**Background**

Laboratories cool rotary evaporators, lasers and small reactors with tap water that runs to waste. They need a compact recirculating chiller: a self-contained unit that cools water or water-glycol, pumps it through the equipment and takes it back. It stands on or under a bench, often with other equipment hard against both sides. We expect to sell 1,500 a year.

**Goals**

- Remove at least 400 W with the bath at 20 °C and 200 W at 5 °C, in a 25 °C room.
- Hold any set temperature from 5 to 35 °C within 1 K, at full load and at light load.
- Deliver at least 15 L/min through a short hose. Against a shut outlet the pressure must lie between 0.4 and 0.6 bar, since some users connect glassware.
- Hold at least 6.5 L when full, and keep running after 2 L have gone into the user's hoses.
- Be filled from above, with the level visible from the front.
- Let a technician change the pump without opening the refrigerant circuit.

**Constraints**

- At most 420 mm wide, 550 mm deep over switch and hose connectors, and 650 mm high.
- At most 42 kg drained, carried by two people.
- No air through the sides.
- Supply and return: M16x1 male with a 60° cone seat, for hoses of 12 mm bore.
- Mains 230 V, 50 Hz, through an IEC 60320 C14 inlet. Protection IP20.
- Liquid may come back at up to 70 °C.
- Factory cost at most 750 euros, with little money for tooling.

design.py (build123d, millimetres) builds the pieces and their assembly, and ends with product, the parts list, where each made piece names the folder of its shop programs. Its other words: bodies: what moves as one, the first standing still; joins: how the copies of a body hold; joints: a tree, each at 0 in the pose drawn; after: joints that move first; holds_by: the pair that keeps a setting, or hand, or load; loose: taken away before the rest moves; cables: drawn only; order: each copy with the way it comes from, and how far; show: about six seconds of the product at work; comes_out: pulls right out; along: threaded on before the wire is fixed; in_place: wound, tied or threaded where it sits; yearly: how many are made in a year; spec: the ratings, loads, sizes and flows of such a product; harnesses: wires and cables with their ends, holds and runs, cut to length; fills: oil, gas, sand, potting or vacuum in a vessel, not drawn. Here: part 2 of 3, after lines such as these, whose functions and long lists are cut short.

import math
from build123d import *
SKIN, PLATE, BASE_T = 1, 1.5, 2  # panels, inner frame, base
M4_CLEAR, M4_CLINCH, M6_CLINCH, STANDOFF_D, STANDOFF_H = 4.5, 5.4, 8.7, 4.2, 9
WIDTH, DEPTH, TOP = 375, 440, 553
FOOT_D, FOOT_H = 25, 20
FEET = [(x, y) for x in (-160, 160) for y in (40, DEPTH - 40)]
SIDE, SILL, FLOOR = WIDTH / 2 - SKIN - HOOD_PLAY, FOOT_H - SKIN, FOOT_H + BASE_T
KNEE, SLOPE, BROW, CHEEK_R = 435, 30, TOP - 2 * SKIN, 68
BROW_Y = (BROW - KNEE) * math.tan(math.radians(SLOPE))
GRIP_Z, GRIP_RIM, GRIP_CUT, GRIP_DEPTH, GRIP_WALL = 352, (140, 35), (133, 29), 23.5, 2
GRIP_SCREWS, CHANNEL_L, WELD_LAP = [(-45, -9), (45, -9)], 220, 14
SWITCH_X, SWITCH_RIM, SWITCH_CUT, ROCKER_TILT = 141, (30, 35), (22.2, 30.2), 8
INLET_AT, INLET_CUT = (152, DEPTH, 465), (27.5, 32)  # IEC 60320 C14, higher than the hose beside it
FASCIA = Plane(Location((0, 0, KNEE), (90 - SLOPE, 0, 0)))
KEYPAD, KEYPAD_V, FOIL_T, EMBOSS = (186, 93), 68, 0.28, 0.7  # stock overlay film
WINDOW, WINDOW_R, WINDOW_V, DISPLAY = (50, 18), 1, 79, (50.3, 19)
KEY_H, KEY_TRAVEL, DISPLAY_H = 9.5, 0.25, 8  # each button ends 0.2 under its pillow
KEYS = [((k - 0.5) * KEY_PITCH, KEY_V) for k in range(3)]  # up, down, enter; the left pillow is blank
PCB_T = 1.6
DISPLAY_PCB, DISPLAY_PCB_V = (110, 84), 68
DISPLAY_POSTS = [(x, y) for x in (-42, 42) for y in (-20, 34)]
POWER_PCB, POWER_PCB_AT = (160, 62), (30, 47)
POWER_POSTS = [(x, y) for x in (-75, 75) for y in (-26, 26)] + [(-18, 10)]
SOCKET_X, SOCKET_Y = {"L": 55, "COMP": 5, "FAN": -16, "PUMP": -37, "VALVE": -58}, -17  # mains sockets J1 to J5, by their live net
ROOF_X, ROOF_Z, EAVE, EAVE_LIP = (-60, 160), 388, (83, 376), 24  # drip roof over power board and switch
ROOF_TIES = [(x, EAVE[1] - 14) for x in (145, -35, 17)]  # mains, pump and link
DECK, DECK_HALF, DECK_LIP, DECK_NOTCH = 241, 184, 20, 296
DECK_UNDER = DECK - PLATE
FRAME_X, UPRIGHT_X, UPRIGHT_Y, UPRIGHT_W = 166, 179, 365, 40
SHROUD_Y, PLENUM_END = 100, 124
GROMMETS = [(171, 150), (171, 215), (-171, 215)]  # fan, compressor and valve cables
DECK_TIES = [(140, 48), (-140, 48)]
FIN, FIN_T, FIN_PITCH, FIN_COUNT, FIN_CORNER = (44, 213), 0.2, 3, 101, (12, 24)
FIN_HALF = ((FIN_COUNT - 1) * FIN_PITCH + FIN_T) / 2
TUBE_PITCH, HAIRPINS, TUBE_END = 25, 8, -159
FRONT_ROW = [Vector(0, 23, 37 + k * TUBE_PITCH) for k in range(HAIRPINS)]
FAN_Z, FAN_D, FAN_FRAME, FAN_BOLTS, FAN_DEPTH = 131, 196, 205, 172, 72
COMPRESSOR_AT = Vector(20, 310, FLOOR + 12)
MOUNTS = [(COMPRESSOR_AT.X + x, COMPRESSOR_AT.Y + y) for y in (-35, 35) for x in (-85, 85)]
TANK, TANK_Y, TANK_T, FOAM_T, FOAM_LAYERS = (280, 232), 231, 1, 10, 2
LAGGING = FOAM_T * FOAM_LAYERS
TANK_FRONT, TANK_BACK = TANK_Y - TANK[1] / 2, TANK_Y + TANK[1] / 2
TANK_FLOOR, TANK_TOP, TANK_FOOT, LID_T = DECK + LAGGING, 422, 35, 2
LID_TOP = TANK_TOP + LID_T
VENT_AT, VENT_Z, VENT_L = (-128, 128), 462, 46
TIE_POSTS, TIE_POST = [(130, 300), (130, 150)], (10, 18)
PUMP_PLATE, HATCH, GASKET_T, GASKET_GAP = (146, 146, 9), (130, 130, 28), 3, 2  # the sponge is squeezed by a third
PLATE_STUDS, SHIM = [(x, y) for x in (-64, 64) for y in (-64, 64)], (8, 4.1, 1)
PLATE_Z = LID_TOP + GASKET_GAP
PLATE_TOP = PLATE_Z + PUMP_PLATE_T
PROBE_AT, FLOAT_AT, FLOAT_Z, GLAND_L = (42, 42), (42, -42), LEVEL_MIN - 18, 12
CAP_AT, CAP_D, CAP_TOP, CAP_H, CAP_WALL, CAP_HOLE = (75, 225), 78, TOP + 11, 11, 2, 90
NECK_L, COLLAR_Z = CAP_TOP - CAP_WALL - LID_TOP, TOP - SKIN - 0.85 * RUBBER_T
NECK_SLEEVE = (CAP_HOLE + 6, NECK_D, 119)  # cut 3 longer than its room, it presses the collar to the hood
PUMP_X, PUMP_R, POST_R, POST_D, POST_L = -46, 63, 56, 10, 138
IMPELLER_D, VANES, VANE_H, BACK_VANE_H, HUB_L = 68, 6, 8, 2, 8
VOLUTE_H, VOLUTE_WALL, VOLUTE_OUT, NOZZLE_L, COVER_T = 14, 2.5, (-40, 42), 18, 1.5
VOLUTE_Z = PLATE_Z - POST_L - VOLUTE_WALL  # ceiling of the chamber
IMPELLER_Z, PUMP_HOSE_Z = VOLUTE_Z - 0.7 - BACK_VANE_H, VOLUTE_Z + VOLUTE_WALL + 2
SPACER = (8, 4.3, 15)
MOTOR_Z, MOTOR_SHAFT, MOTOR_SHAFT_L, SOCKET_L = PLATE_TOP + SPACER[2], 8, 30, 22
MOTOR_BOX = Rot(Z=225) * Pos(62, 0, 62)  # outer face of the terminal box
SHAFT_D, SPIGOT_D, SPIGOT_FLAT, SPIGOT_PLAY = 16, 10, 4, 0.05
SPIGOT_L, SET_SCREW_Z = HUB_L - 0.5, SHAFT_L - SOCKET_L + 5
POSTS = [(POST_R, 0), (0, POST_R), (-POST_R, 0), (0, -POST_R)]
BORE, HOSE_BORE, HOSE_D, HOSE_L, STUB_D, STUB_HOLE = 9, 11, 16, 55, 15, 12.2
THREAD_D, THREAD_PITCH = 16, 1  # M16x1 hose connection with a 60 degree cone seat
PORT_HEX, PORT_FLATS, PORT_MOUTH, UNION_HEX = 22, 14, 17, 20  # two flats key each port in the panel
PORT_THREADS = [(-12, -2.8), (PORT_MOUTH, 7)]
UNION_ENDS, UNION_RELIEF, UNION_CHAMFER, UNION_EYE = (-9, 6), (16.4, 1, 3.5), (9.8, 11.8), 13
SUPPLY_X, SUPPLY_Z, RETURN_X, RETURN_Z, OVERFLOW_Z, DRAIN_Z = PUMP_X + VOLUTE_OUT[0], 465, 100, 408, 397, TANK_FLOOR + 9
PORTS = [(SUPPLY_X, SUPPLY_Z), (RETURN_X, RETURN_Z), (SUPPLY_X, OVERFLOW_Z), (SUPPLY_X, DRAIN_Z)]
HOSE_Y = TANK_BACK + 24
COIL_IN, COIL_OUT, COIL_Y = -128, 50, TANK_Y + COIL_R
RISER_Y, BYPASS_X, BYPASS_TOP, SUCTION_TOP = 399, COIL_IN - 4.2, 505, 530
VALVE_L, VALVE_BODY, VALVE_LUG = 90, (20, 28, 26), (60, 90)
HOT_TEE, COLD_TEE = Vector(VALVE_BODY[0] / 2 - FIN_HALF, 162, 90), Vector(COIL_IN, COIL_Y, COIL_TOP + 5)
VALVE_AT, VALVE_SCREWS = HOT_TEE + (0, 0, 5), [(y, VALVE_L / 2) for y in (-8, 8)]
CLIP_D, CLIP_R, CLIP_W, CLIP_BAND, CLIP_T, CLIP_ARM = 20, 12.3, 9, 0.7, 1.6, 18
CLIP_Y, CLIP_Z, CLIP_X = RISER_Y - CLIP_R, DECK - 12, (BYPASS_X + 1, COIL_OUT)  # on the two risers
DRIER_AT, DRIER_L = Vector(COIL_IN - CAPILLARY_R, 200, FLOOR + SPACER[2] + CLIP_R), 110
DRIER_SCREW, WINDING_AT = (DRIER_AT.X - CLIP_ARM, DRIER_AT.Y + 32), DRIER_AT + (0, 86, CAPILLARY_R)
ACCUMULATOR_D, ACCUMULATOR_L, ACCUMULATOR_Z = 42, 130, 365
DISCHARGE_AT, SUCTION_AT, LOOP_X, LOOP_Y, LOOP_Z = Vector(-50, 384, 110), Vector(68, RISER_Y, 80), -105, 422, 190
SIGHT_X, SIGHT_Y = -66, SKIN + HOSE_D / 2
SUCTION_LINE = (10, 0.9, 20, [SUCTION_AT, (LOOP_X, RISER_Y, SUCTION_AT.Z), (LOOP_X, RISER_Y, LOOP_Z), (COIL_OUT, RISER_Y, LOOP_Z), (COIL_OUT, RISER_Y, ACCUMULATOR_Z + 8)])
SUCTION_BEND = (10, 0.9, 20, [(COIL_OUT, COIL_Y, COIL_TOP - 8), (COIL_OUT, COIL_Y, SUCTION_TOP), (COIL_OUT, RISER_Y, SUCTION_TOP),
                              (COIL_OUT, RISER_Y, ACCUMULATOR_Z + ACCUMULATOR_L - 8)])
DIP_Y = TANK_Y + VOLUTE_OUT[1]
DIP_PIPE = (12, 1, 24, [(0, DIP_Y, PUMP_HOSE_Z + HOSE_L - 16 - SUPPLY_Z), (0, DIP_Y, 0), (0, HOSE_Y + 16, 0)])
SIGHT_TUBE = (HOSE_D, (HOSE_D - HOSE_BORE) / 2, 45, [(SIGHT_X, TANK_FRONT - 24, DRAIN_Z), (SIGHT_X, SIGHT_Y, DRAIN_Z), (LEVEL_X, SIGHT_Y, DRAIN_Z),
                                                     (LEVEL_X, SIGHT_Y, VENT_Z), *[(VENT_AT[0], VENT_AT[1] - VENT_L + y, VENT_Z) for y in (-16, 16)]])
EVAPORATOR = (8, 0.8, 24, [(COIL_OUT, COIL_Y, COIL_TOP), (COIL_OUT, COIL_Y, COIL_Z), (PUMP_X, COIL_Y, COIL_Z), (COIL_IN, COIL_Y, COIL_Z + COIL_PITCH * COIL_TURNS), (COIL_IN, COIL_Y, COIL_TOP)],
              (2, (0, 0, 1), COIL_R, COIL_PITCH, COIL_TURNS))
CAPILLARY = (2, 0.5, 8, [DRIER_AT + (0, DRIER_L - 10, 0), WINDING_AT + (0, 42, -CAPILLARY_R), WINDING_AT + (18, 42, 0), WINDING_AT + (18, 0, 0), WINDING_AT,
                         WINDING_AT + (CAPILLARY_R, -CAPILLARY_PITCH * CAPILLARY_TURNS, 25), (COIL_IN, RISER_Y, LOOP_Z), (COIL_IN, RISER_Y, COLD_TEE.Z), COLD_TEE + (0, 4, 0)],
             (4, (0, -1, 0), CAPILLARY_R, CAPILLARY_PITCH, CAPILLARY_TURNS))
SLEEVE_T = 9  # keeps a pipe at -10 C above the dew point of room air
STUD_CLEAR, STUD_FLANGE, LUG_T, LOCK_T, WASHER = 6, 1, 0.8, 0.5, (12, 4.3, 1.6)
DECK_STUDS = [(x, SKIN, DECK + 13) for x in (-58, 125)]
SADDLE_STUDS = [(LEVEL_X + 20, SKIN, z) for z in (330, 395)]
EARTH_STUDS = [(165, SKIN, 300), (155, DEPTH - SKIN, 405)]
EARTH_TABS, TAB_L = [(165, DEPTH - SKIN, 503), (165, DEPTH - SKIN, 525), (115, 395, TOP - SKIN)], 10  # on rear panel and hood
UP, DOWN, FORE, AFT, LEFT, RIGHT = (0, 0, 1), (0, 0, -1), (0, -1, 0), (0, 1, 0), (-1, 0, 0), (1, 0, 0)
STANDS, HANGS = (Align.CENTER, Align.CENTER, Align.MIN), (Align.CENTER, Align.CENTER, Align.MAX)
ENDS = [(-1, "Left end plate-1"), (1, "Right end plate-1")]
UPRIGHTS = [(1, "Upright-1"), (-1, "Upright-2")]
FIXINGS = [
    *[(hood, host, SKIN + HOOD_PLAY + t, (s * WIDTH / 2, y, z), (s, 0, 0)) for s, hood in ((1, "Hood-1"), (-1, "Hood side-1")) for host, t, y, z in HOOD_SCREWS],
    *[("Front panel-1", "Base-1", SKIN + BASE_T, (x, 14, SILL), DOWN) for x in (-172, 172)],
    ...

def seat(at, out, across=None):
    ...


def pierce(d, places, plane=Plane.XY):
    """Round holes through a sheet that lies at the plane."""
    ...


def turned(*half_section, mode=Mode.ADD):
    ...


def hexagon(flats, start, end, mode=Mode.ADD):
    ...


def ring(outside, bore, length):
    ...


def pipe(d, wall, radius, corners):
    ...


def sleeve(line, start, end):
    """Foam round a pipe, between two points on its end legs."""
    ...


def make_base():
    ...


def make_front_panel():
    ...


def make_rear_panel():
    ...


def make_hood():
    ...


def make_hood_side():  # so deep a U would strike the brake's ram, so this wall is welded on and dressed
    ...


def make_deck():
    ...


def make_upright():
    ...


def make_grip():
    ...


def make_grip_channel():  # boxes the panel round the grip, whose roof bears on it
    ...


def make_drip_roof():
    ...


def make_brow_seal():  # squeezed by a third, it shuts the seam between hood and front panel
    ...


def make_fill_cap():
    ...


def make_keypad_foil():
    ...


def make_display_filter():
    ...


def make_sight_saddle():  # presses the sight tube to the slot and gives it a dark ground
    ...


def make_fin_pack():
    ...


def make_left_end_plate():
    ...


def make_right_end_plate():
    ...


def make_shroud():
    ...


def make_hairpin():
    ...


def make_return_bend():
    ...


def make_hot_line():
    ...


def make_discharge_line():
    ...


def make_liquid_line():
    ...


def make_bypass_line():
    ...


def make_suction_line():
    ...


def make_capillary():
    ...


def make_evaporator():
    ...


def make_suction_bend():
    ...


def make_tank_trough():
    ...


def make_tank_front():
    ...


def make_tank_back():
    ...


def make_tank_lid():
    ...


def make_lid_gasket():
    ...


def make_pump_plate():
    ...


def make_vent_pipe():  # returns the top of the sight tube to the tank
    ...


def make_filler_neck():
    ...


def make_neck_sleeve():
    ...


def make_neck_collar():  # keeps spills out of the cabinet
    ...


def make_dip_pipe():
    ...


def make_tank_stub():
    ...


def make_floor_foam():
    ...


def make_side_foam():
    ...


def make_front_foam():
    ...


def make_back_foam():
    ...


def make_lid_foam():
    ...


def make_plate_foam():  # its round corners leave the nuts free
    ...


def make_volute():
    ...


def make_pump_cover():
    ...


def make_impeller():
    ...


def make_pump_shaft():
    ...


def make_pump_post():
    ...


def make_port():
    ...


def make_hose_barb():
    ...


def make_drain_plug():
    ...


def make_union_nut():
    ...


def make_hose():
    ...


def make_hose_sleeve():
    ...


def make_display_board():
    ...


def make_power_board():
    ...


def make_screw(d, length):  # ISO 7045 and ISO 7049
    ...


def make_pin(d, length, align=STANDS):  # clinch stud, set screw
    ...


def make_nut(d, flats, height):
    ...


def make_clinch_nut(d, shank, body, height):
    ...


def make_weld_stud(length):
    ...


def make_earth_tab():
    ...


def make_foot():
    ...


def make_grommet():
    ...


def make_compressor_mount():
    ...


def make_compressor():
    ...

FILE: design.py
def make_fan_housing():
    with BuildPart() as housing:
        with BuildSketch():
            RectangleRounded(FAN_FRAME, FAN_FRAME, 10)
        extrude(amount=3)
        Cylinder(FAN_D / 2 + 3, FAN_DEPTH, align=STANDS)
        Hole(FAN_D / 2)
        with GridLocations(FAN_BOLTS, FAN_BOLTS, 2, 2):
            Hole(M4_CLEAR / 2)
        with Locations((0, 0, FAN_DEPTH)):
            Cylinder(42, 14, align=HANGS)
            Cylinder(20, 50, align=HANGS)
            with PolarLocations(0, 2, angular_range=180):
                Box(FAN_D + 2, 10, 5, align=HANGS)
        for r in range(48, FAN_D // 2, 9):  # guard
            turned((r, FAN_DEPTH), (r, FAN_DEPTH - 1.6), (r + 1.6, FAN_DEPTH - 1.6), (r + 1.6, FAN_DEPTH))
    return housing.part


def make_fan_rotor():
    with BuildPart() as rotor:
        with PolarLocations(65, 5), Locations(Location((0, 0, 33), (-32, 0, 0))):
            Box(76, 68, 2)
        Cylinder(FAN_D / 2 - 2, FAN_DEPTH, align=STANDS, mode=Mode.INTERSECT)
        turned((0, 10), (42, 10), (42, 57), (20.05, 57), (20.05, 21.9), (0, 21.9))
    return rotor.part


def make_tee(*bores):  # sockets toward -x, +x and +z
    with BuildPart() as tee:
        Cylinder(5, 26, rotation=(0, 90, 0))
        Cylinder(bores[2] / 2 + 1, 13, align=STANDS)
        for bore, out in zip(bores, (LEFT, RIGHT, UP)):
            with Locations(seat((0, 0, 0), out)):
                Cylinder(min(bore / 2, 2.2 if out == UP else 2.5), 13, align=STANDS, mode=Mode.SUBTRACT)
                with Locations((0, 0, 4)):
                    Cylinder(bore / 2 + 0.05, 13, align=STANDS, mode=Mode.SUBTRACT)
    return tee.part


def make_drier():
    r = CLIP_D / 2
    with BuildPart() as drier:
        turned((3.05, 0), (4, 0), (4, 10), (r, 20), (r, DRIER_L - 20), (2.2, DRIER_L - 8), (2.2, DRIER_L), (1.05, DRIER_L), (1.05, DRIER_L - 12), (3.05, DRIER_L - 16))
    return drier.part


def accumulator_shell(grow):
    r = ACCUMULATOR_D / 2 + grow
    return [(6 + grow, 13 - grow), (r, 25 - grow), (r, ACCUMULATOR_L - 25 + grow), (6 + grow, ACCUMULATOR_L - 13 + grow)]


def make_accumulator():  # holds back liquid that leaves the coil
    with BuildPart() as accumulator:
        turned((5.05, 0), (6, 0), *accumulator_shell(0), (6, ACCUMULATOR_L), (5.05, ACCUMULATOR_L))
    return accumulator.part


def make_accumulator_lagging():  # runs on over the suction bend, down to the lid
    inside, outside = accumulator_shell(0), accumulator_shell(SLEEVE_T)
    with BuildPart() as jacket:
        turned((6, 0), (6 + SLEEVE_T, 0), *outside, (6 + SLEEVE_T, ACCUMULATOR_L), (6, ACCUMULATOR_L), *inside[::-1])
    with BuildPart() as lagging:
        add(sleeve(SUCTION_BEND, (COIL_OUT, COIL_Y, LID_TOP + FOAM_T), (COIL_OUT, RISER_Y, ACCUMULATOR_Z + ACCUMULATOR_L)))
        with Locations((COIL_OUT, RISER_Y, ACCUMULATOR_Z)):
            add(jacket.part)
    return lagging.part


def make_inlet_lagging():  # binds the capillary to the bypass line, and covers tee and coil inlet
    corners = [(CLIP_X[0], RISER_Y, CLIP_Z - 10), (CLIP_X[0], RISER_Y, BYPASS_TOP), (COIL_IN, COIL_Y, BYPASS_TOP), (COIL_IN, COIL_Y, LID_TOP + FOAM_T)]
    with BuildPart() as lagging:
        add(pipe(EVAPORATOR[0] + 2 * SLEEVE_T, SLEEVE_T, 14, corners))
        with Locations(seat((COIL_IN, (COIL_Y + RISER_Y) / 2, COLD_TEE.Z), AFT)):
            Cylinder(SLEEVE_T + 1, RISER_Y - COIL_Y - 10)
            Cylinder(2, RISER_Y - COIL_Y, mode=Mode.SUBTRACT)
    return lagging.part


def make_suction_sleeve():
    return sleeve(SUCTION_LINE, SUCTION_AT + (10, 0, 0), (COIL_OUT, RISER_Y, ACCUMULATOR_Z))


def make_supply_sleeve():
    return sleeve(DIP_PIPE, (0, DIP_Y, PLATE_TOP + FOAM_T - SUPPLY_Z), (0, TANK_BACK + LAGGING, 0))


def make_pipe_clip():
    with BuildPart() as clip:
        with BuildSketch():
            Circle(CLIP_R)
            with Locations((0, CLIP_T / 2 - CLIP_R)):  # the band's two ends
                Rectangle(CLIP_ARM + 5, CLIP_T, align=(Align.MIN, Align.CENTER))
                Rectangle(CLIP_ARM + 5, CLIP_T - 2 * CLIP_BAND, align=(Align.MIN, Align.CENTER), mode=Mode.SUBTRACT)
            Circle(CLIP_R - CLIP_BAND, mode=Mode.SUBTRACT)
        extrude(amount=CLIP_W / 2, both=True)
        pierce(4.3, [(CLIP_ARM, 0)], Plane.XZ.offset(CLIP_R))
    return clip.part


def make_clip_liner():
    with BuildPart() as liner:
        Cylinder(CLIP_R - CLIP_BAND, CLIP_W)
        Hole(CLIP_D / 2)
    return liner.part


def make_tie_post():
    d, height = TIE_POST
    with BuildPart() as post:
        turned((2.9, 0), (d / 2, 0), (d / 2, height), (0, height), (0, 13), (2, 13), (2, 2), (2.9, 2))
        with Locations((0, 0, height - 3)):
            Box(d, 5, 2, mode=Mode.SUBTRACT)
    return post.part


def make_bypass_valve():
    with BuildPart() as valve:
        turned((0, 0), (3, 0), (3, 32), (4, 32), (4, VALVE_L), (0, VALVE_L))
        with Locations((0, 0, VALVE_L / 2)):
            Box(*VALVE_BODY)
            Cylinder(6, 55, rotation=(-90, 0, 0), align=STANDS)
            with Locations((0, 33)):  # coil
                Box(30, 34, 36)
        Cylinder(2.2, 40, align=STANDS, mode=Mode.SUBTRACT)
        with Locations((0, 0, VALVE_L)):
            Hole(3.05, 40)
        with Locations(*[seat((-VALVE_BODY[0] / 2, *p), LEFT) for p in VALVE_SCREWS]):
            Hole(2, 9)
    return valve.part


def make_pump_motor():
    with BuildPart() as motor:
        Cylinder(40, 92, align=STANDS)
        fillet(motor.edges().sort_by(Axis.Z)[-1], 5)
        with BuildSketch(), PolarLocations(0, 2, angular_range=180):
            SlotCenterToCenter(2 * POST_R, 14)
        extrude(amount=3)
        pierce(M4_CLEAR, POSTS)
        with Locations(MOTOR_BOX):  # with the run capacitor
            Box(30, 44, 50, align=(Align.MAX, Align.CENTER, Align.CENTER))
        Hole(MOTOR_SHAFT / 2 + 0.05, 70)
    return motor.part


def make_motor_shaft():
    with BuildPart() as shaft:
        with Locations((0, 0, -MOTOR_SHAFT_L)):
            Cylinder(MOTOR_SHAFT / 2 - 0.01, 99.9, align=STANDS)
        chamfer(shaft.edges().sort_by(Axis.Z)[0], 0.8)
        with Locations((MOTOR_SHAFT - 1, 0, -MOTOR_SHAFT_L)):
            Box(MOTOR_SHAFT, MOTOR_SHAFT, 18, align=STANDS, mode=Mode.SUBTRACT)
    return shaft.part


def make_shaft_seal():  # turns with the shaft; an overfill presses its lip harder on the plate
    with BuildPart() as seal:
        turned((7.7, -4.5), (11, -4.5), (11, -2), (9.3, -2), (12, -0.3), (11.6, 0.2), (7.7, -1.6))
    return seal.part


def make_sensor(d, length, stops=()):  # a stem under an M8 gland
    with BuildPart() as sensor:
        Cylinder(4, GLAND_L, align=STANDS)
        hexagon(13, -4, 0)
        Cylinder(d / 2, length, align=HANGS)
        for z in stops:
            with Locations((0, 0, z - PLATE_Z)):
                Cylinder(d / 2 + 3, 1)
    return sensor.part


def make_hose_clamp():
    with BuildPart() as clamp:
        Cylinder(HOSE_D / 2 + 0.4, 7)
        with Locations((HOSE_D / 2 + 1, 0)):
            Box(4, 5, 7)
        Hole(HOSE_D / 2 - 0.2)
    return clamp.part


def make_sight_tube():
    return pipe(*SIGHT_TUBE)


def snap_body(rim, cut, depth, tabs):
    """Adds the bezel, body, snaps and 6.3 tabs of a part that snaps into a panel."""
    edge = cut[0] / 2
    with BuildSketch() as bezel:
        RectangleRounded(*rim, 2.5)
    extrude(bezel.sketch, 3)
    Box(cut[0] - 0.3, cut[1] - 0.3, depth, align=HANGS)
    with BuildSketch(Plane.XZ) as snaps:
        Polygon((-edge - 0.6, -SKIN - 0.1), (0.5 - edge, -8), (edge - 0.5, -8), (edge + 0.6, -SKIN - 0.1))
    extrude(snaps.sketch, 4, both=True)
    with Locations(*[(x, y, -depth) for x, y in tabs]):
        Box(0.8, 6.3, 8, align=HANGS)


SWITCH_TABS = [(-6, 8), (6, 8), (-6, -8), (6, -8)]  # live and neutral in, live and neutral out
INLET_TABS = [(7, -4), (-7, -4), (0, 7)]  # fused live, neutral, earth


def make_switch_housing():
    with BuildPart() as housing:
        snap_body(SWITCH_RIM, SWITCH_CUT, 18, SWITCH_TABS)
        Box(20.5, 25, 14, mode=Mode.SUBTRACT)
        Cylinder(1.05, 21.5, rotation=(0, 90, 0), mode=Mode.SUBTRACT)
    return housing.part


def make_switch_rocker():
    with BuildPart() as rocker:
        with BuildSketch(Plane.YZ):
            Polygon((-12, -3), (12, -3), (12, 6.5), (0, 4.5), (-12, 6.5), rotation=ROCKER_TILT)
            Circle(12.3, mode=Mode.INTERSECT)
        extrude(amount=10, both=True)
        Cylinder(1, 21.3, rotation=(0, 90, 0))
    return rocker.part


def make_mains_inlet():
    with BuildPart() as inlet:
        snap_body((31, 36), INLET_CUT, 24, INLET_TABS)
        with BuildSketch(Plane((0, 5, 3))):
            Polygon((-12.3, -8.3), (12.3, -8.3), (12.3, 3.3), (7.3, 8.3), (-7.3, 8.3), (-12.3, 3.3))
        extrude(amount=-16.5, mode=Mode.SUBTRACT)
        with Locations((-7, 3, 1), (7, 3, 1), (0, 7, 1)):
            Box(2, 4, 15, align=HANGS)
        with Locations((0, -10.2, 3)):  # fuse drawer
            Box(23, 7, 1)
    return inlet.part


def make_led_display():
    with BuildPart() as display:
        Box(*DISPLAY, DISPLAY_H, align=STANDS)
        with BuildSketch(Plane.XY.offset(DISPLAY_H)), GridLocations(12.7, 0, 4, 1):
            with GridLocations(0, 6.4, 1, 3):
                Rectangle(5, 1.2)
            with GridLocations(6.6, 6.4, 2, 2):
                Rectangle(1.2, 5)
        extrude(amount=-0.3, mode=Mode.SUBTRACT)
    return display.part


def make_key_switch():
    with BuildPart() as body:
        Box(6, 6, 3.1, align=STANDS)
        Box(5.7, 5.7, 3.5, align=STANDS)
        with Locations((0, 0, 3.5)):
            Hole(1.85, 1.3)
            with GridLocations(4.56, 4.56, 2, 2):
                Cylinder(0.42, 0.2, align=STANDS)
        with BuildSketch(Plane.XZ.offset(-2.25), Plane.XZ.offset(2.25)):  # terminals
            Polygon((2.7, 1), (3.4, 1), (3.4, 0), (4.5, 0), (4.5, 0.3), (3.7, 0.3), (3.7, 1.3), (2.7, 1.3))
            mirror(about=Plane.YZ)
        extrude(amount=0.35, both=True)
    return body.part


def make_key_button():
    with BuildPart() as button:
        with Locations((0, 0, KEY_H)):
            Cylinder(1.75, KEY_H - 2.7, align=HANGS)
        chamfer(button.edges().sort_by(Axis.Z)[-1], 0.15)
    return button.part


def on_pump(z, x=0, y=0, out=UP):
    return seat((PUMP_X + x, TANK_Y + y, z), out, RIGHT if out in (UP, DOWN) else None)


def on_fascia(x, v, height=0):
    return FASCIA.location * Pos(x, v, height)


def on_rear(x, z, y=DEPTH):
    return seat((x, y, z), AFT, LEFT)


SWITCH_SEAT, INLET_SEAT = seat((SWITCH_X, 0, GRIP_Z), FORE, RIGHT), seat(INLET_AT, AFT, LEFT)
POWER_SEAT = Pos(*POWER_PCB_AT, DECK_UNDER + STANDOFF_H)
STUD_SEATS = [seat(p, AFT if p[1] == SKIN else FORE) for p in DECK_STUDS + SADDLE_STUDS + EARTH_STUDS]
GRIP_SEATS, TAB_WAYS = [seat((0, 0, GRIP_Z), FORE, RIGHT), on_rear(0, GRIP_Z)], [FORE, FORE, DOWN]
STUD_STACKS = 2 * [PLATE + WASHER[2]] + 2 * [SKIN + WASHER[2]] + 2 * [STUD_FLANGE + LUG_T + LOCK_T]  # what lies under each stud's nut
CLIP_SEATS = [*[Pos(x, RISER_Y, CLIP_Z) for x in CLIP_X], on_rear(DRIER_AT.X, DRIER_AT.Z, DRIER_SCREW[1])]
LAYERS = [k * FOAM_T for k in range(FOAM_LAYERS)]

if __name__ == "__main__":
    screw, clinch_nut, foot_nut = make_screw(4, 8), make_clinch_nut(4, M4_CLINCH, 7.9, 2), make_clinch_nut(6, M6_CLINCH, 11, 4)
    board_screw, grip_screw, motor_screw, long_screw = make_screw(3, 6), make_screw(2.9, 9.5), make_screw(4, 30), make_screw(4, 25)
    upright, grip, hairpin, return_bend = make_upright(), make_grip(), make_hairpin(), make_return_bend()
    port, union_nut, hose_clamp, standoff = make_port(), make_union_nut(), make_hose_clamp(), ring(STANDOFF_D, 3, STANDOFF_H)
    assembly = Compound(children=[
        Location() * make_base(),  # Base-1
        Location() * make_front_panel(),  # Front panel-1
        Location() * make_rear_panel(),  # Rear panel-1
        Location() * make_hood(),  # Hood-1
        Location() * make_hood_side(),  # Hood side-1
        Location() * make_deck(),  # Deck-1
        *[place * upright for place in (Location(), Location((0, 2 * UPRIGHT_Y, 0), 180))],  # Upright
        *[seat(at, out) * screw for *_, at, out in FIXINGS],  # Screw
        *[seat(at, -Vector(out)) * Pos(0, 0, stack) * clinch_nut for *_, stack, at, out in FIXINGS],  # Clinch nut
        *[Pos(*p, FLOOR) * foot_nut for p in FEET],  # Foot nut
        *[Pos(*p, FOOT_H) * make_foot() for p in FEET],  # Foot
        *[place * make_weld_stud(10) for place in STUD_SEATS],  # Weld stud
        *[place * Pos(0, 0, stack) * make_nut(4, 7, 5) for place, stack in zip(STUD_SEATS, STUD_STACKS)],  # Stud nut
        *[place * Pos(0, 0, stack - WASHER[2]) * ring(*WASHER) for place, stack in zip(STUD_SEATS[:4], STUD_STACKS)],  # Stud washer
        *[place * Pos(0, 0, STUD_FLANGE + LUG_T) * ring(8, 4.3, LOCK_T) for place in STUD_SEATS[4:]],  # Earth lock washer
        *[seat(at, out) * make_earth_tab() for at, out in zip(EARTH_TABS, TAB_WAYS)],  # Earth tab
        *[place * grip for place in GRIP_SEATS],  # Grip
        *[place * make_grip_channel() for place in (Location(), Location((0, DEPTH, 0), 180))],  # Grip channel
        *[place * seat((*p, -GRIP_DEPTH - PLATE), DOWN) * grip_screw for place in GRIP_SEATS for p in GRIP_SCREWS],  # Grip screw
        Location() * make_drip_roof(),  # Drip roof-1
        Pos(0, BROW_Y + 10, BROW) * make_brow_seal(),  # Brow seal-1
        Pos(*CAP_AT, CAP_TOP) * make_fill_cap(),  # Fill cap-1
        *[Pos(*p, DECK) * make_grommet() for p in GROMMETS],  # Grommet

        seat((-FIN_HALF, *FIN_CORNER), RIGHT, AFT) * make_fin_pack(),  # Fin pack-1
        Location() * make_left_end_plate(),  # Left end plate-1
        Location() * make_right_end_plate(),  # Right end plate-1
        *[Location(p + (TUBE_END, 0, 0), (30, 0, 0)) * hairpin for p in FRONT_ROW],  # Hairpin
        *[Location(p + (TUBE_END + 7, 0, 0), (150, 0, 180)) * return_bend for p in FRONT_ROW[1:]],  # Return bend
        Location() * make_shroud(),  # Shroud-1
        on_rear(0, FAN_Z, SHROUD_Y) * make_fan_housing(),  # Fan housing-1
        on_rear(0, FAN_Z, SHROUD_Y) * make_fan_rotor(),  # Fan rotor-1
        Pos(COMPRESSOR_AT) * make_compressor(),  # Compressor-1
        *[Pos(*p, FOOT_H) * make_pin(6, 35) for p in MOUNTS],  # Mount stud
        *[Pos(*p, FLOOR) * make_compressor_mount() for p in MOUNTS],  # Compressor mount
        *[Pos(*p, FLOOR) * ring(9, 6.4, 20) for p in MOUNTS],  # Mount sleeve
        *[Pos(*p, FLOOR + 20) * ring(18, 6.4, 1.6) for p in MOUNTS],  # Mount washer
        *[Pos(*p, FLOOR + 21.6) * make_nut(6, 10, 7) for p in MOUNTS],  # Mount nut
        Location() * make_discharge_line(),  # Discharge line-1
        seat(HOT_TEE, UP, AFT) * make_tee(6, 6, 6),  # Hot tee-1
        Location() * make_hot_line(),  # Hot line-1
        Location() * make_liquid_line(),  # Liquid line-1
        seat(DRIER_AT, AFT) * make_drier(),  # Drier-1
        Location() * make_capillary(),  # Capillary-1
        Pos(VALVE_AT) * make_bypass_valve(),  # Bypass valve-1
        *[seat(VALVE_AT + (-VALVE_BODY[0] / 2 - PLATE, *p), LEFT) * screw for p in VALVE_SCREWS],  # Valve screw
        Location() * make_bypass_line(),  # Bypass line-1
        seat(COLD_TEE, AFT, UP) * make_tee(8, 6, CAPILLARY[0]),  # Cold tee-1
        Location() * make_evaporator(),  # Evaporator-1
        Location() * make_suction_line(),  # Suction line-1
        Pos(COIL_OUT, RISER_Y, ACCUMULATOR_Z) * make_accumulator(),  # Accumulator-1
        Location() * make_suction_bend(),  # Suction bend-1
        Location() * make_suction_sleeve(),  # Suction sleeve-1
        Location() * make_accumulator_lagging(),  # Accumulator lagging-1
        Location() * make_inlet_lagging(),  # Inlet lagging-1
        *[place * make_pipe_clip() for place in CLIP_SEATS],  # Pipe clip
        *[place * make_clip_liner() for place in CLIP_SEATS],  # Clip liner
        Pos(*DRIER_SCREW, FLOOR) * ring(*SPACER),  # Spacer-1
        Pos(*DRIER_SCREW, FLOOR + SPACER[2] + CLIP_T) * long_screw,  # Drier screw-1
        seat((*DRIER_SCREW, FOOT_H), DOWN) * clinch_nut,  # Drier nut-1

        Location() * make_tank_trough(),  # Tank trough-1
        Location() * make_tank_front(),  # Tank front-1
        Location() * make_tank_back(),  # Tank back-1
        seat((SIGHT_X, TANK_FRONT, DRAIN_Z), FORE) * make_tank_stub(),  # Tank stub-1
        *[on_rear(*p, TANK_BACK) * make_tank_stub() for p in PORTS[2:]],  # Tank stub
        Pos(0, 0, TANK_TOP) * make_tank_lid(),  # Tank lid-1
        *[on_pump(LID_TOP, *p) * make_weld_stud(12) for p in PLATE_STUDS],  # Lid stud
        *[Pos(*p, LID_TOP) * make_weld_stud(12) for p in TIE_POSTS],  # Lid stud
        *[Pos(*p, LID_TOP) * make_tie_post() for p in TIE_POSTS],  # Tie post
        Location() * make_vent_pipe(),  # Vent pipe-1
        Pos(*CAP_AT, LID_TOP) * make_filler_neck(),  # Filler neck-1
        Pos(*CAP_AT, COLLAR_Z - NECK_SLEEVE[2]) * make_neck_sleeve(),  # Neck sleeve-1
        Pos(*CAP_AT, COLLAR_Z) * make_neck_collar(),  # Neck collar-1
        *[Pos(x, 0, z) * make_dip_pipe() for x, z in PORTS[:2]],  # Dip pipe
        Pos(SUPPLY_X, 0, SUPPLY_Z) * make_supply_sleeve(),  # Supply sleeve-1
        *[Pos(0, TANK_FRONT + TANK_T, TANK_FLOOR - FOAM_T - t) * make_floor_foam() for t in LAYERS],  # Floor foam
        *[seat((s * (TANK[0] / 2 + t), TANK_Y, DECK), (s, 0, 0), (0, s, 0)) * make_side_foam() for s in (-1, 1) for t in LAYERS],  # Side foam
        *[seat((0, TANK_FRONT - t, DECK + TANK_T), FORE, RIGHT) * make_front_foam() for t in LAYERS],  # Front foam
        *[seat((0, TANK_BACK + FOAM_T + t, DECK + TANK_T), FORE, RIGHT) * make_back_foam() for t in LAYERS],  # Back foam
        Pos(0, 0, LID_TOP) * make_lid_foam(),  # Lid foam-1

        on_pump(PLATE_Z - (GASKET_GAP + GASKET_T) / 2) * make_lid_gasket(),  # Lid gasket-1
        *[on_pump(LID_TOP + STUD_FLANGE, *p) * ring(*SHIM) for p in PLATE_STUDS],  # Plate shim
        on_pump(PLATE_Z) * make_pump_plate(),  # Pump plate-1
        *[on_pump(PLATE_TOP, *p) * make_nut(4, 7, 5) for p in PLATE_STUDS],  # Plate nut
        on_pump(PLATE_TOP) * make_plate_foam(),  # Plate foam-1
        on_pump(PLATE_Z, *PROBE_AT) * make_sensor(4, 130),  # Temperature probe-1
        on_pump(PLATE_Z, *FLOAT_AT) * make_sensor(8, 115, (FLOAT_Z - 8.5, FLOAT_Z + 20.5)),  # Float switch-1
        on_pump(FLOAT_Z, *FLOAT_AT) * ring(25, 8.4, 20),  # Float-1
        *[on_pump(PLATE_TOP, *p) * make_nut(8, 13, 4) for p in (PROBE_AT, FLOAT_AT)],  # Sensor nut
        *[on_pump(PLATE_TOP, *p) * ring(*SPACER) for p in POSTS],  # Spacer
        on_pump(MOTOR_Z) * make_pump_motor(),  # Pump motor-1
        on_pump(MOTOR_Z) * make_motor_shaft(),  # Motor shaft-1
        *[on_pump(MOTOR_Z + 3, *p) * motor_screw for p in POSTS],  # Motor screw
        *[on_pump(PLATE_Z - POST_L, *p) * make_pump_post() for p in POSTS],  # Pump post
        on_pump(IMPELLER_Z) * make_pump_shaft(),  # Pump shaft-1
        on_pump(IMPELLER_Z + SET_SCREW_Z, SHAFT_D / 2, out=RIGHT) * make_pin(4, 5, HANGS),  # Set screw-1
        on_pump(PLATE_Z) * make_shaft_seal(),  # Shaft seal-1
        on_pump(VOLUTE_Z) * make_volute(),  # Volute-1
        on_pump(IMPELLER_Z) * make_impeller(),  # Impeller-1
        on_pump(IMPELLER_Z - HUB_L, out=DOWN) * ring(*WASHER),  # Impeller washer-1
        on_pump(IMPELLER_Z - HUB_L - WASHER[2], out=DOWN) * screw,  # Impeller screw-1
        on_pump(VOLUTE_Z - VOLUTE_H - COVER_T) * make_pump_cover(),  # Pump cover-1
        *[on_pump(VOLUTE_Z - VOLUTE_H - COVER_T, *p, DOWN) * long_screw for p in POSTS],  # Cover screw

        *[on_rear(*p) * port for p in PORTS],  # Port
        *[on_rear(*p, DEPTH - SKIN - 8) * make_nut(THREAD_D, 24, 8) for p in PORTS],  # Port nut
        *[on_rear(*p, DEPTH + PORT_MOUTH) * make_hose_barb() for p in PORTS[:3]],  # Hose barb
        on_rear(*PORTS[3], DEPTH + PORT_MOUTH) * make_drain_plug(),  # Drain plug-1
        *[on_rear(*p, DEPTH + PORT_MOUTH) * union_nut for p in PORTS],  # Union nut
        *[on_rear(*p, HOSE_Y) * make_hose() for p in PORTS],  # Hose
        *[on_rear(*p, HOSE_Y + y) * hose_clamp for y in (6, HOSE_L - 6) for p in PORTS],  # Hose clamp
        on_rear(SIGHT_X, DRAIN_Z, TANK_FRONT - 30) * hose_clamp,  # Hose clamp-9
        on_rear(VENT_AT[0], VENT_Z, VENT_AT[1] - VENT_L + 10) * hose_clamp,  # Hose clamp-10
        on_pump(PUMP_HOSE_Z, *VOLUTE_OUT) * make_hose(),  # Hose-5
        *[on_pump(PUMP_HOSE_Z + z, *VOLUTE_OUT) * hose_clamp for z in (6, HOSE_L - 6)],  # Hose clamp
        *[on_rear(*p, TANK_BACK + LAGGING) * make_hose_sleeve() for p in PORTS],  # Hose sleeve
        Location() * make_sight_tube(),  # Sight tube-1
        Location() * make_sight_saddle(),  # Sight saddle-1

        INLET_SEAT * make_mains_inlet(),  # Mains inlet-1
        SWITCH_SEAT * make_switch_housing(),  # Switch housing-1
        SWITCH_SEAT * make_switch_rocker(),  # Switch rocker-1
        on_fascia(0, KEYPAD_V) * make_keypad_foil(),  # Keypad foil-1
        on_fascia(0, WINDOW_V, DISPLAY_H - STANDOFF_H) * make_display_filter(),  # Display filter-1
        on_fascia(0, DISPLAY_PCB_V, -STANDOFF_H - PCB_T) * make_display_board(),  # Display board-1
        on_fascia(0, WINDOW_V, -STANDOFF_H) * make_led_display(),  # LED display-1
        *[on_fascia(*p, -STANDOFF_H) * make_key_switch() for p in KEYS],  # Key switch
        *[on_fascia(*p, -STANDOFF_H) * make_key_button() for p in KEYS],  # Key button
        POWER_SEAT * make_power_board(),  # Power board-1
        *[on_fascia(x, DISPLAY_PCB_V + y) * Rot(180, 0, 0) * standoff for x, y in DISPLAY_POSTS],  # Standoff
        *[POWER_SEAT * Pos(*p, -STANDOFF_H) * standoff for p in POWER_POSTS],  # Standoff
        *[on_fascia(x, DISPLAY_PCB_V + y, -STANDOFF_H - PCB_T) * Rot(180, 0, 0) * board_screw for x, y in DISPLAY_POSTS],  # Board screw
        *[POWER_SEAT * Pos(*p, PCB_T) * board_screw for p in POWER_POSTS],  # Board screw
    ])


def each(piece, last, first=1):
    return [f"{piece}-{k}" for k in range(first, last + 1)]


def put(way, travel, *copies):
    return {"put": list(copies), "from": way, "travel": travel}


def put_by(path, *copies):
    return {"put": list(copies), "path": path}


def wrap(how, *copies):
    return [{"put": [copy], "in_place": how} for copy in copies]


def group(name, first, *steps):
    return {"group": name, "steps": [{"put": [first]}, *steps]}


def fit(piece, sign, wanted):
    """One step for each way from which the wanted fixings come."""
    ways = {}
    for k, (outer, inner, _, _, out) in enumerate(FIXINGS, 1):
        if wanted(outer, inner):
            ways.setdefault(out, []).append(f"{piece}-{k}")
    return [put(sign * Vector(out), 10 if sign > 0 else 3, *copies) for out, copies in ways.items()]


def nuts(sheet):
    return fit("Clinch nut", -1, lambda outer, inner: inner == sheet)


def screws(*sheets, into=None):
    return fit("Screw", 1, lambda outer, inner: outer in sheets and (not into or inner in into))


def made(material, finish, *names, **more):
    return {name: {"folder": name.lower().replace(" ", "_"), "material": material, "finish": finish, **more} for name in names}


def thread(d, pitch, start, end, male=True):
    return {"male": male, "d": d, "pitch": pitch, "from": [0, 0, start], "to": [0, 0, end]}


def bought(name, material, finish, grams, **more):
    return {"bought": name, "material": material, "finish": finish, "grams": grams, **more}


def stainless(name, more=""):
    return {"bought": f"{name} A2{more}", "material": "stainless steel 304", "finish": "stainless steel"}


def wire_end(copy, by, at, out, **more):
    return {"on": copy, "by": by, "at": at, "out": out, **more}


def spades(copy, place, depth, tabs, pins, out):
    return wire_end(copy, "spade 6.3", (place * Pos(0, 0, -depth)).position, out, pins={pin: (place * Pos(*p, -depth)).position for pin, p in zip(pins, tabs)})


def earth_tab(k):
    return wire_end(f"Earth tab-{k + 1}", "spade 6.3", Vector(EARTH_TABS[k]) + Vector(TAB_WAYS[k]) * TAB_L, TAB_WAYS[k])


def socket(live):
    return {"board": "Power board-1", "ref": f"J{list(SOCKET_X).index(live) + 1}", "keyed": "coding pegs", "fitted_in_place": True}


def deck_tie(k, rise):
    return {"tie": "Deck-1", "at": [*DECK_TIES[k], DECK + rise], "along": RIGHT}


def post_tie(k):
    return {"tie": f"Tie post-{k + 1}", "at": [*TIE_POSTS[k], LID_TOP + TIE_POST[1] + 3.2], "along": AFT}


def roof_tie(k):
    x, z = ROOF_TIES[k]
    return {"tie": "Drip roof-1", "at": [x, EAVE[0] + SKIN + 3.2, z], "along": UP}


def through_grommet(k):
    x, y = GROMMETS[k]
    return [(x, 85, DECK + 12), (x, y - 28, DECK + 34), (x, y, DECK + 8), (x, y, DECK - 15)]


def mains_cable(live, load, amps):
    cores = zip((live, "N", "PE"), "123", ("brown", "blue", "green-yellow"), (amps, amps, 0))
    return {"kind": "3x0.75 cable", "from": live, "to": load, "cores": [[net, pin, pin, colour, current] for net, pin, colour, current in cores]}


def sensor_lead(copy, at, ref, net, ground_pin, length):
    return {"name": f"{net.title()} lead", "after": WIRED_AFTER,
            "ends": {"sensor": wire_end(copy, "lead", on_pump(PLATE_Z + GLAND_L, *at).position, UP), "plug": {"board": "Display board-1", "ref": ref}},
            "runs": [{"via": ["sensor", length, "plug"], "cover": "twisted"}],
            "wires": [[net, "sensor.1", "plug.1", "AWG24 white", 0.001], ["GND", "sensor.2", f"plug.{ground_pin}", "AWG24 black", 0.001]]}


WIRED_AFTER = "Stud nut-2"  # with both end panels on and the hood off
LOCKED = " with locking patch"
FAN = "axial fan 205 x 205 x 72, 230 V 45 W, 700 m3/h, shaded pole, with guard and thermal fuse"
MOTOR = "pump motor 230 V 70 W, 2800 rpm, d 80, shaft 8, with run capacitor and thermal cut-out"
SWITCH = "rocker switch 30 x 35, snap-in, 2-pole, 250 V 16 A"
KEY = "tactile switch 6 x 6 x 9.5, surface mount, 1.6 N"
LEVEL_SWITCH = "float switch, reed, PP, stem 8 x 115, M8, 50 V 0.5 A"
CLIP = "P-clip 20 mm, band 9 wide, rubber-lined steel, M4"
OUTWARD = FASCIA.z_dir
HOSE_ENDS = 2 * each("Hose", 4) + 2 * ["Sight tube-1"] + 2 * ["Hose-5"]
SPIGOTS = [*each("Dip pipe", 2), *each("Tank stub", 3, 2), *each("Port", 4), "Tank stub-1", "Vent pipe-1", "Volute-1", "Dip pipe-1"]

product = {
    "name": "Compact recirculating chiller",
    "yearly": 1500,
    "pieces": {
        **made("steel DC01", "#ecebe8 paint", "Front panel", "Rear panel", "Hood", "Hood side", "Grip channel", "Drip roof"),
        **made("steel DC01", "black paint", "Sight saddle"),
        **made("galvanised steel DX51D", "zinc steel", "Base", "Deck", "Upright", "Left end plate", "Right end plate", "Shroud"),
        **made("stainless steel 304", "stainless steel", "Tank trough", "Tank front", "Tank back", "Tank stub", "Tank lid", "Filler neck", "Vent pipe",
               "Pump plate", "Dip pipe", "Evaporator", "Pump post", "Pump shaft", "Pump cover"),
        **made("stainless steel 303", "stainless steel", "Hose barb", "Drain plug"),
        **made("stainless steel 303", "stainless steel", "Port", threads=[thread(THREAD_D, THREAD_PITCH, *ends) for ends in PORT_THREADS]),
        **made("stainless steel 303", "stainless steel", "Union nut", threads=[thread(THREAD_D, THREAD_PITCH, UNION_ENDS[0], UNION_RELIEF[1], male=False)]),
        **made("copper", "copper", "Hairpin", "Return bend", "Discharge line", "Hot line", "Liquid line", "Capillary", "Bypass line", "Suction line", "Suction bend"),
        **made("aluminium 1050-H14", "aluminium", "Fin pack"),
        **made("foam", "black foam", "Floor foam", "Side foam", "Front foam", "Back foam", "Lid foam", "Plate foam",
               "Neck sleeve", "Hose sleeve", "Brow seal"),  # closed-cell rubber foam
        **made("silicone", "white rubber", "Neck collar", "Hose"),
        **made("foam", "white foam", "Lid gasket"),  # closed-cell silicone sponge
        **made("PP-GF30", "black plastic", "Volute", "Impeller"),
        **made("ABS", "#26262a plastic", "Grip"),
        **made("PP", "white plastic", "Fill cap"),
        **made("PET", "#f8fbfd plastic", "Keypad foil", flexible=True),
        **made("PC", "#0c2a14 clear plastic", "Display filter"),
        **made("FR4", "green", "Display board", "Power board"),
        "Screw": stainless("ISO7045 M4x8", LOCKED), "Impeller screw": stainless("ISO7045 M4x8", LOCKED), "Valve screw": stainless("ISO7045 M4x8", LOCKED),
        "Motor screw": stainless("ISO7045 M4x30", LOCKED), "Cover screw": stainless("ISO7045 M4x25", LOCKED), "Set screw": stainless("ISO4026 M4x5", LOCKED),
        "Port nut": stainless("ISO4035 M16x1"), "Sensor nut": stainless("ISO4035 M8x1.25"), "Plate nut": stainless("ISO10511 M4x0.7"),
        "Drier screw": stainless("ISO7045 M4x25", LOCKED), "Drier nut": {"bought": "CLINCH M4"}, "Grip screw": {"bought": "TAPPING 2.9x9.5"},
        "Board screw": {"bought": "ISO7045 M3x6"}, "Standoff": {"bought": f"STANDOFF M3x{STANDOFF_H}"}, "Stud nut": {"bought": "ISO10511 M4"},
        "Clinch nut": {"bought": "CLINCH M4"}, "Foot nut": {"bought": "CLINCH M6"},
        "Mount stud": {"bought": "STUD M6x35"}, "Mount nut": {"bought": "ISO7040 M6"},
        "Mount washer": bought("large washer ISO7093 M6, 18 x 1.6", "steel", "zinc steel", 3),
        "Stud washer": bought("thick washer DIN 7349 M4, 12 x 1.6", "steel", "zinc steel", 1.2),
        "Spacer": bought("aluminium round spacer M4 x 15, plain, outside 8", "aluminium", "aluminium", 1.4),
        "Plate shim": bought("shim ring DIN 988 4 x 8 x 1, A2", "stainless steel 304", "stainless steel", 0.3),
        "Lid stud": bought("weld stud M4 x 12, ISO 13918 PT, A2", "stainless steel 304", "stainless steel", 1.2, threads=[thread(4, 0.7, 2, 12)]),
        "Tie post": bought("stand-off tie mount for an M4 stud, 10 x 18", "PA6", "black plastic", 1.3, threads=[thread(4, 0.7, 2, 13, male=False)]),
        "Pipe clip": bought(CLIP, "steel", "zinc steel", 6, flexible=True), "Clip liner": bought(CLIP, "rubber EPDM", "black rubber", 1),
        "Shaft seal": bought("V-ring V-16A", "rubber EPDM", "black rubber", 0.7),
        "Suction sleeve": bought("closed-cell pipe insulation 10 x 9, slit, self-sealing, 600 long", "foam", "black foam", 19),
        "Supply sleeve": bought("closed-cell pipe insulation 12 x 9, 110 long", "foam", "black foam", 4),
        "Accumulator lagging": bought("self-adhesive closed-cell foam tape 50 x 3, 2 m", "foam", "black foam", 18),
        "Inlet lagging": bought("self-adhesive closed-cell foam tape 50 x 3, 1.5 m", "foam", "black foam", 14),
        "Earth tab": bought("weld-on earth tab 6.3 x 0.8", "mild steel S235", "copper plated steel", 0.7),
        "Earth lock washer": bought("serrated lock washer DIN 6798 A 4.3", "spring steel", "zinc steel", 0.2),
        "Impeller washer": bought("thick washer DIN 7349 M4, 12 x 1.6, A2", "stainless steel 304", "stainless steel", 1.2),
        "Mount sleeve": bought("compressor mount sleeve 9 x 6.4 x 20", "steel", "zinc steel", 5),
        "Compressor mount": bought("compressor grommet 28 x 20 for a 16 hole", "rubber EPDM", "black rubber", 9, flexible=True),
        "Weld stud": bought("weld stud M4 x 10, ISO 13918 PT", "mild steel S235", "copper plated steel", 1, threads=[thread(4, 0.7, 2, 10)]),
        "Foot": bought("rubber foot with stud 25 x 20, M6 x 18, 26 kg", "rubber", "black rubber", 19, threads=[thread(6, 1, 0, 18)]),
        "Grommet": bought("rubber grommet for a 12 mm hole, 12 x 8, 1.5 mm panel", "rubber", "black rubber", 1, flexible=True),
        "Hose clamp": bought("ear hose clamp 16 x 7", "stainless steel 304", "stainless steel", 2, flexible=True),
        "Sight tube": bought("clear silicone hose 11 x 16, 405 long", "silicone", "clear", 36, tube=HOSE_D),
        "Compressor": bought("hermetic compressor R134a, 7 cm3, 230 V 330 W, with start relay and thermal overload", "steel", "black paint", 9500),
        "Drier": bought("filter-drier 20 x 110, solder ends 6 and 2", "copper", "copper", 50),
        "Accumulator": bought("suction line liquid separator 42 x 130, 110 cm3, with standpipe and oil hole, solder ends 10", "copper", "copper", 140),
        "Hot tee": bought("copper solder tee 6", "copper", "copper", 10),
        "Cold tee": bought("copper solder tee 8 x 6 x 2", "copper", "copper", 10),
        "Bypass valve": bought("refrigerant solenoid valve, normally closed, orifice 1.2, copper tails 6, 230 V 8 W", "brass", "brass", 250,  # meters 4 g/s of hot gas
                               threads=[{"male": False, "d": 4, "pitch": 0.7, "from": [-VALVE_BODY[0] / 2, *p], "to": [-1, *p]} for p in VALVE_SCREWS]),

        "Fan housing": bought(FAN, "aluminium", "black paint", 1300), "Fan rotor": bought(FAN, "steel", "black paint", 500),
        "Pump motor": bought(MOTOR, "steel", "grey paint", 1900), "Motor shaft": bought(MOTOR, "stainless steel 304", "stainless steel", 40),
        "Temperature probe": bought("temperature probe Pt1000, 4 x 130, M8", "stainless steel 316", "stainless steel", 20, threads=[thread(8, 1.25, 0, GLAND_L)]),
        "Float switch": bought(LEVEL_SWITCH, "PP", "white plastic", 10, threads=[thread(8, 1.25, 0, GLAND_L)]), "Float": bought(LEVEL_SWITCH, "PP", "white plastic", 5),
        "Mains inlet": bought("IEC appliance inlet C14, snap-in, with fuse T 6.3 A", "PA6", "black plastic", 17),
        "Switch housing": bought(SWITCH, "PA6", "black plastic", 12), "Switch rocker": bought(SWITCH, "PA6", "white plastic", 4),
        "LED display": bought("LED display, four digits 14.2, green, common anode, 5 V 0.1 W", "PC", "black plastic", 8),
        "Key switch": bought(KEY, "PA6", "black plastic", 0.3), "Key button": bought(KEY, "acetal (POM)", "grey plastic", 0.1),
    },
    "bodies": {
        "frame": ["Base-1"], "fan": ["Fan rotor-1"], "rocker": ["Switch rocker-1"], "cap": ["Fill cap-1"], "float": ["Float-1"],
        "pump": ["Motor shaft-1", "Pump shaft-1", "Set screw-1", "Shaft seal-1", "Impeller-1", "Impeller washer-1", "Impeller screw-1"],
        "drain": ["Union nut-4", "Drain plug-1"],
        **{f"key {k}": [f"Key button-{k}"] for k in (1, 2, 3)},
    },
    "joins": [
        # Self-clinching parts: the sheet flows into their undercut
        *[[f"Clinch nut-{k}", fixing[1], "press"] for k, fixing in enumerate(FIXINGS, 1)],
        *[[copy, "Base-1", "press"] for copy in ("Drier nut-1", *each("Foot nut", 4), *each("Mount stud", 4))],
        *[[copy, "Front panel-1", "press"] for copy in each("Standoff", 4)],
        *[[copy, "Deck-1", "press"] for copy in each("Standoff", 9, 5)],
        # Capacitor-discharge welds
        *[[copy, "Front panel-1", "weld"] for copy in each("Weld stud", 5)], ["Weld stud-6", "Rear panel-1", "weld"],
        *[[copy, "Rear panel-1", "weld"] for copy in each("Earth tab", 2)], ["Earth tab-3", "Hood-1", "weld"],
        *[[copy, "Tank lid-1", "weld"] for copy in each("Lid stud", 6)],
        # Spot welds
        ["Grip channel-1", "Front panel-1", "weld"], ["Drip roof-1", "Front panel-1", "weld"], ["Grip channel-2", "Rear panel-1", "weld"],
        # TIG seams
        ["Hood side-1", "Hood-1", "weld"], ["Tank front-1", "Tank trough-1", "weld"], ["Tank back-1", "Tank trough-1", "weld"],
        ["Tank stub-1", "Tank front-1", "weld"], ["Tank stub-2", "Tank back-1", "weld"], ["Tank stub-3", "Tank back-1", "weld"],
        *[["Tank lid-1", wall, "weld"] for wall in ("Tank trough-1", "Tank front-1", "Tank back-1")],
        *[[copy, "Tank lid-1", "weld"] for copy in ("Filler neck-1", "Vent pipe-1", "Evaporator-1")],
        ["Dip pipe-1", "Pump plate-1", "weld"], ["Dip pipe-2", "Tank back-1", "weld"],
        # The hairpins slide in undersize and are then expanded by a mandrel; they are drawn and bent at their final size
        *[[tube, "Fin pack-1", "press"] for tube in each("Hairpin", HAIRPINS)],
        *[[tube, end, "crimp"] for tube in each("Hairpin", HAIRPINS) for _, end in ENDS],
        # These laps are silver-brazed by torch, not soft-soldered
        *[[f"Return bend-{k}", f"Hairpin-{k + step}", "solder"] for k in range(1, HAIRPINS) for step in (0, 1)],
        *[[a, b, "solder"] for line in (
            ["Compressor-1", "Discharge line-1", "Hot tee-1", "Hot line-1", f"Hairpin-{HAIRPINS}"],
            ["Hairpin-1", "Liquid line-1", "Drier-1", "Capillary-1", "Cold tee-1", "Evaporator-1", "Suction bend-1", "Accumulator-1", "Suction line-1", "Compressor-1"],
            ["Hot tee-1", "Bypass valve-1", "Bypass line-1", "Cold tee-1"]) for a, b in zip(line, line[1:])],
        *[[a, b, "glue"] for stack in (
            ["Tank trough-1", *each("Floor foam", 2)], ["Tank trough-1", *each("Side foam", 2)], ["Tank trough-1", *each("Side foam", 4, 3)],
            ["Tank front-1", *each("Front foam", 2)], ["Tank back-1", *each("Back foam", 2)], ["Tank lid-1", "Lid foam-1"], ["Pump plate-1", "Plate foam-1"],
            ["Suction line-1", "Suction sleeve-1"], ["Dip pipe-1", "Supply sleeve-1"],
            ["Accumulator-1", "Accumulator lagging-1"], ["Bypass line-1", "Inlet lagging-1"],
            ["Front panel-1", "Brow seal-1"], ["Front panel-1", "Keypad foil-1", "Display filter-1"]) for b, a in zip(stack, stack[1:])],
        ["Switch housing-1", "Front panel-1", "snap"], ["Mains inlet-1", "Rear panel-1", "snap"],
        *[[clip, held, "clamp"] for clip, held in zip(each("Clip liner", 3), ("Inlet lagging-1", "Suction sleeve-1", "Drier-1"))],
        *[[clamp, hose, "clamp"] for clamp, hose in zip(each("Hose clamp", 12), HOSE_ENDS)],
        *[[hose, spigot, "clamp"] for hose, spigot in zip(HOSE_ENDS, SPIGOTS)],
        ["Shaft seal-1", "Pump shaft-1", "press"], ["Neck collar-1", "Filler neck-1", "press"],  # rubber, stretched on
        *[[copy, "Display board-1", "solder"] for copy in ("LED display-1", *each("Key switch", 3))],
    ],
    "joints": [
        {"name": "switch", "type": "hinge", "on": "frame", "moves": "rocker", "at": SWITCH_SEAT.position, "axis": LEFT, "range": [0, 2 * ROCKER_TILT],
         "holds_by": ["Switch rocker-1", "Switch housing-1"]},
        {"name": "fan", "type": "hinge", "on": "frame", "moves": "fan", "at": [0, SHROUD_Y + 40, FAN_Z], "axis": AFT},
        {"name": "pump", "type": "hinge", "on": "frame", "moves": "pump", "at": [PUMP_X, TANK_Y, LID_TOP + 30], "axis": DOWN},
        {"name": "cap", "type": "slide", "on": "frame", "moves": "cap", "at": [*CAP_AT, CAP_TOP], "axis": UP, "range": [0, 50], "loose": True},
        {"name": "level", "type": "slide", "on": "frame", "moves": "float", "at": [*FLOAT_AT, FLOAT_Z], "axis": DOWN, "range": [0, 8], "holds_by": "load"},
        {"name": "drain", "type": "screw", "on": "frame", "moves": "drain", "at": on_rear(*PORTS[3]).position, "axis": AFT, "pitch": THREAD_PITCH,
         "range": [0, 3600], "comes_out": True},
        # The foil's pillow gives with each button
        *[{"name": f"key {k}", "type": "slide", "on": "frame", "moves": f"key {k}", "at": on_fascia(*p).position, "axis": -OUTWARD, "range": [0, KEY_TRAVEL]}
          for k, p in enumerate(KEYS, 1)],
    ],
    "order": [
        {"put": ["Base-1"]}, *nuts("Base-1"), put(DOWN, 3, "Drier nut-1"), put(UP, 5, *each("Foot nut", 4)), put(DOWN, 40, *each("Mount stud", 4)), put(DOWN, 15, *each("Foot", 4)),
        group("condenser", "Fin pack-1", put(LEFT, 20, "Left end plate-1"), put(RIGHT, 20, "Right end plate-1"), *nuts("Left end plate-1"), *nuts("Right end plate-1"),
              put(RIGHT, 320, *each("Hairpin", HAIRPINS)), put(LEFT, 15, *each("Return bend", HAIRPINS - 1)), put(LEFT, 40, "Hot line-1", "Liquid line-1"),
              put(AFT, 15, "Hot tee-1", "Drier-1"), put(UP, 15, "Bypass valve-1"),  # its coil is taken off for brazing
              put(LEFT, 10, *each("Valve screw", 2))),
        put(UP, 50, "@condenser"), *screws("Base-1", into=[end for _, end in ENDS]),
        group("fan", "Shroud-1", *nuts("Shroud-1"), put(AFT, 20, "Fan housing-1", "Fan rotor-1"), *screws("Fan housing-1")),
        put(UP, 230, "@fan"), *screws("Left end plate-1", "Right end plate-1"),
        group("compressor", "Compressor-1", put(DOWN, 15, *each("Compressor mount", 4)), put(DOWN, 25, *each("Mount sleeve", 4))),
        put(UP, 230, "@compressor"),
        *[put_by([(0, 0, rise), (0, 2 * (y - COMPRESSOR_AT.Y), 0)], f"{piece}-{k}") for piece, rise in (("Mount washer", 14), ("Mount nut", 12)) for k, (x, y) in enumerate(MOUNTS, 1)],
        *[step for _, post in UPRIGHTS for step in (group(post, post, *nuts(post)), put(UP, 30, "@" + post))], *screws("Base-1", into=each("Upright", 2)),
        group("deck", "Deck-1", *nuts("Deck-1"), put(DOWN, 10, *each("Standoff", 9, 5)), put(UP, 10, *each("Grommet", 3))),
        put(UP, 30, "@deck"), *screws("Deck-1"),
        group("lid", "Tank lid-1", put(UP, 10, *each("Lid stud", 6)), put(UP, 10, "Filler neck-1", "Vent pipe-1"), put(DOWN, 50, "Evaporator-1")),
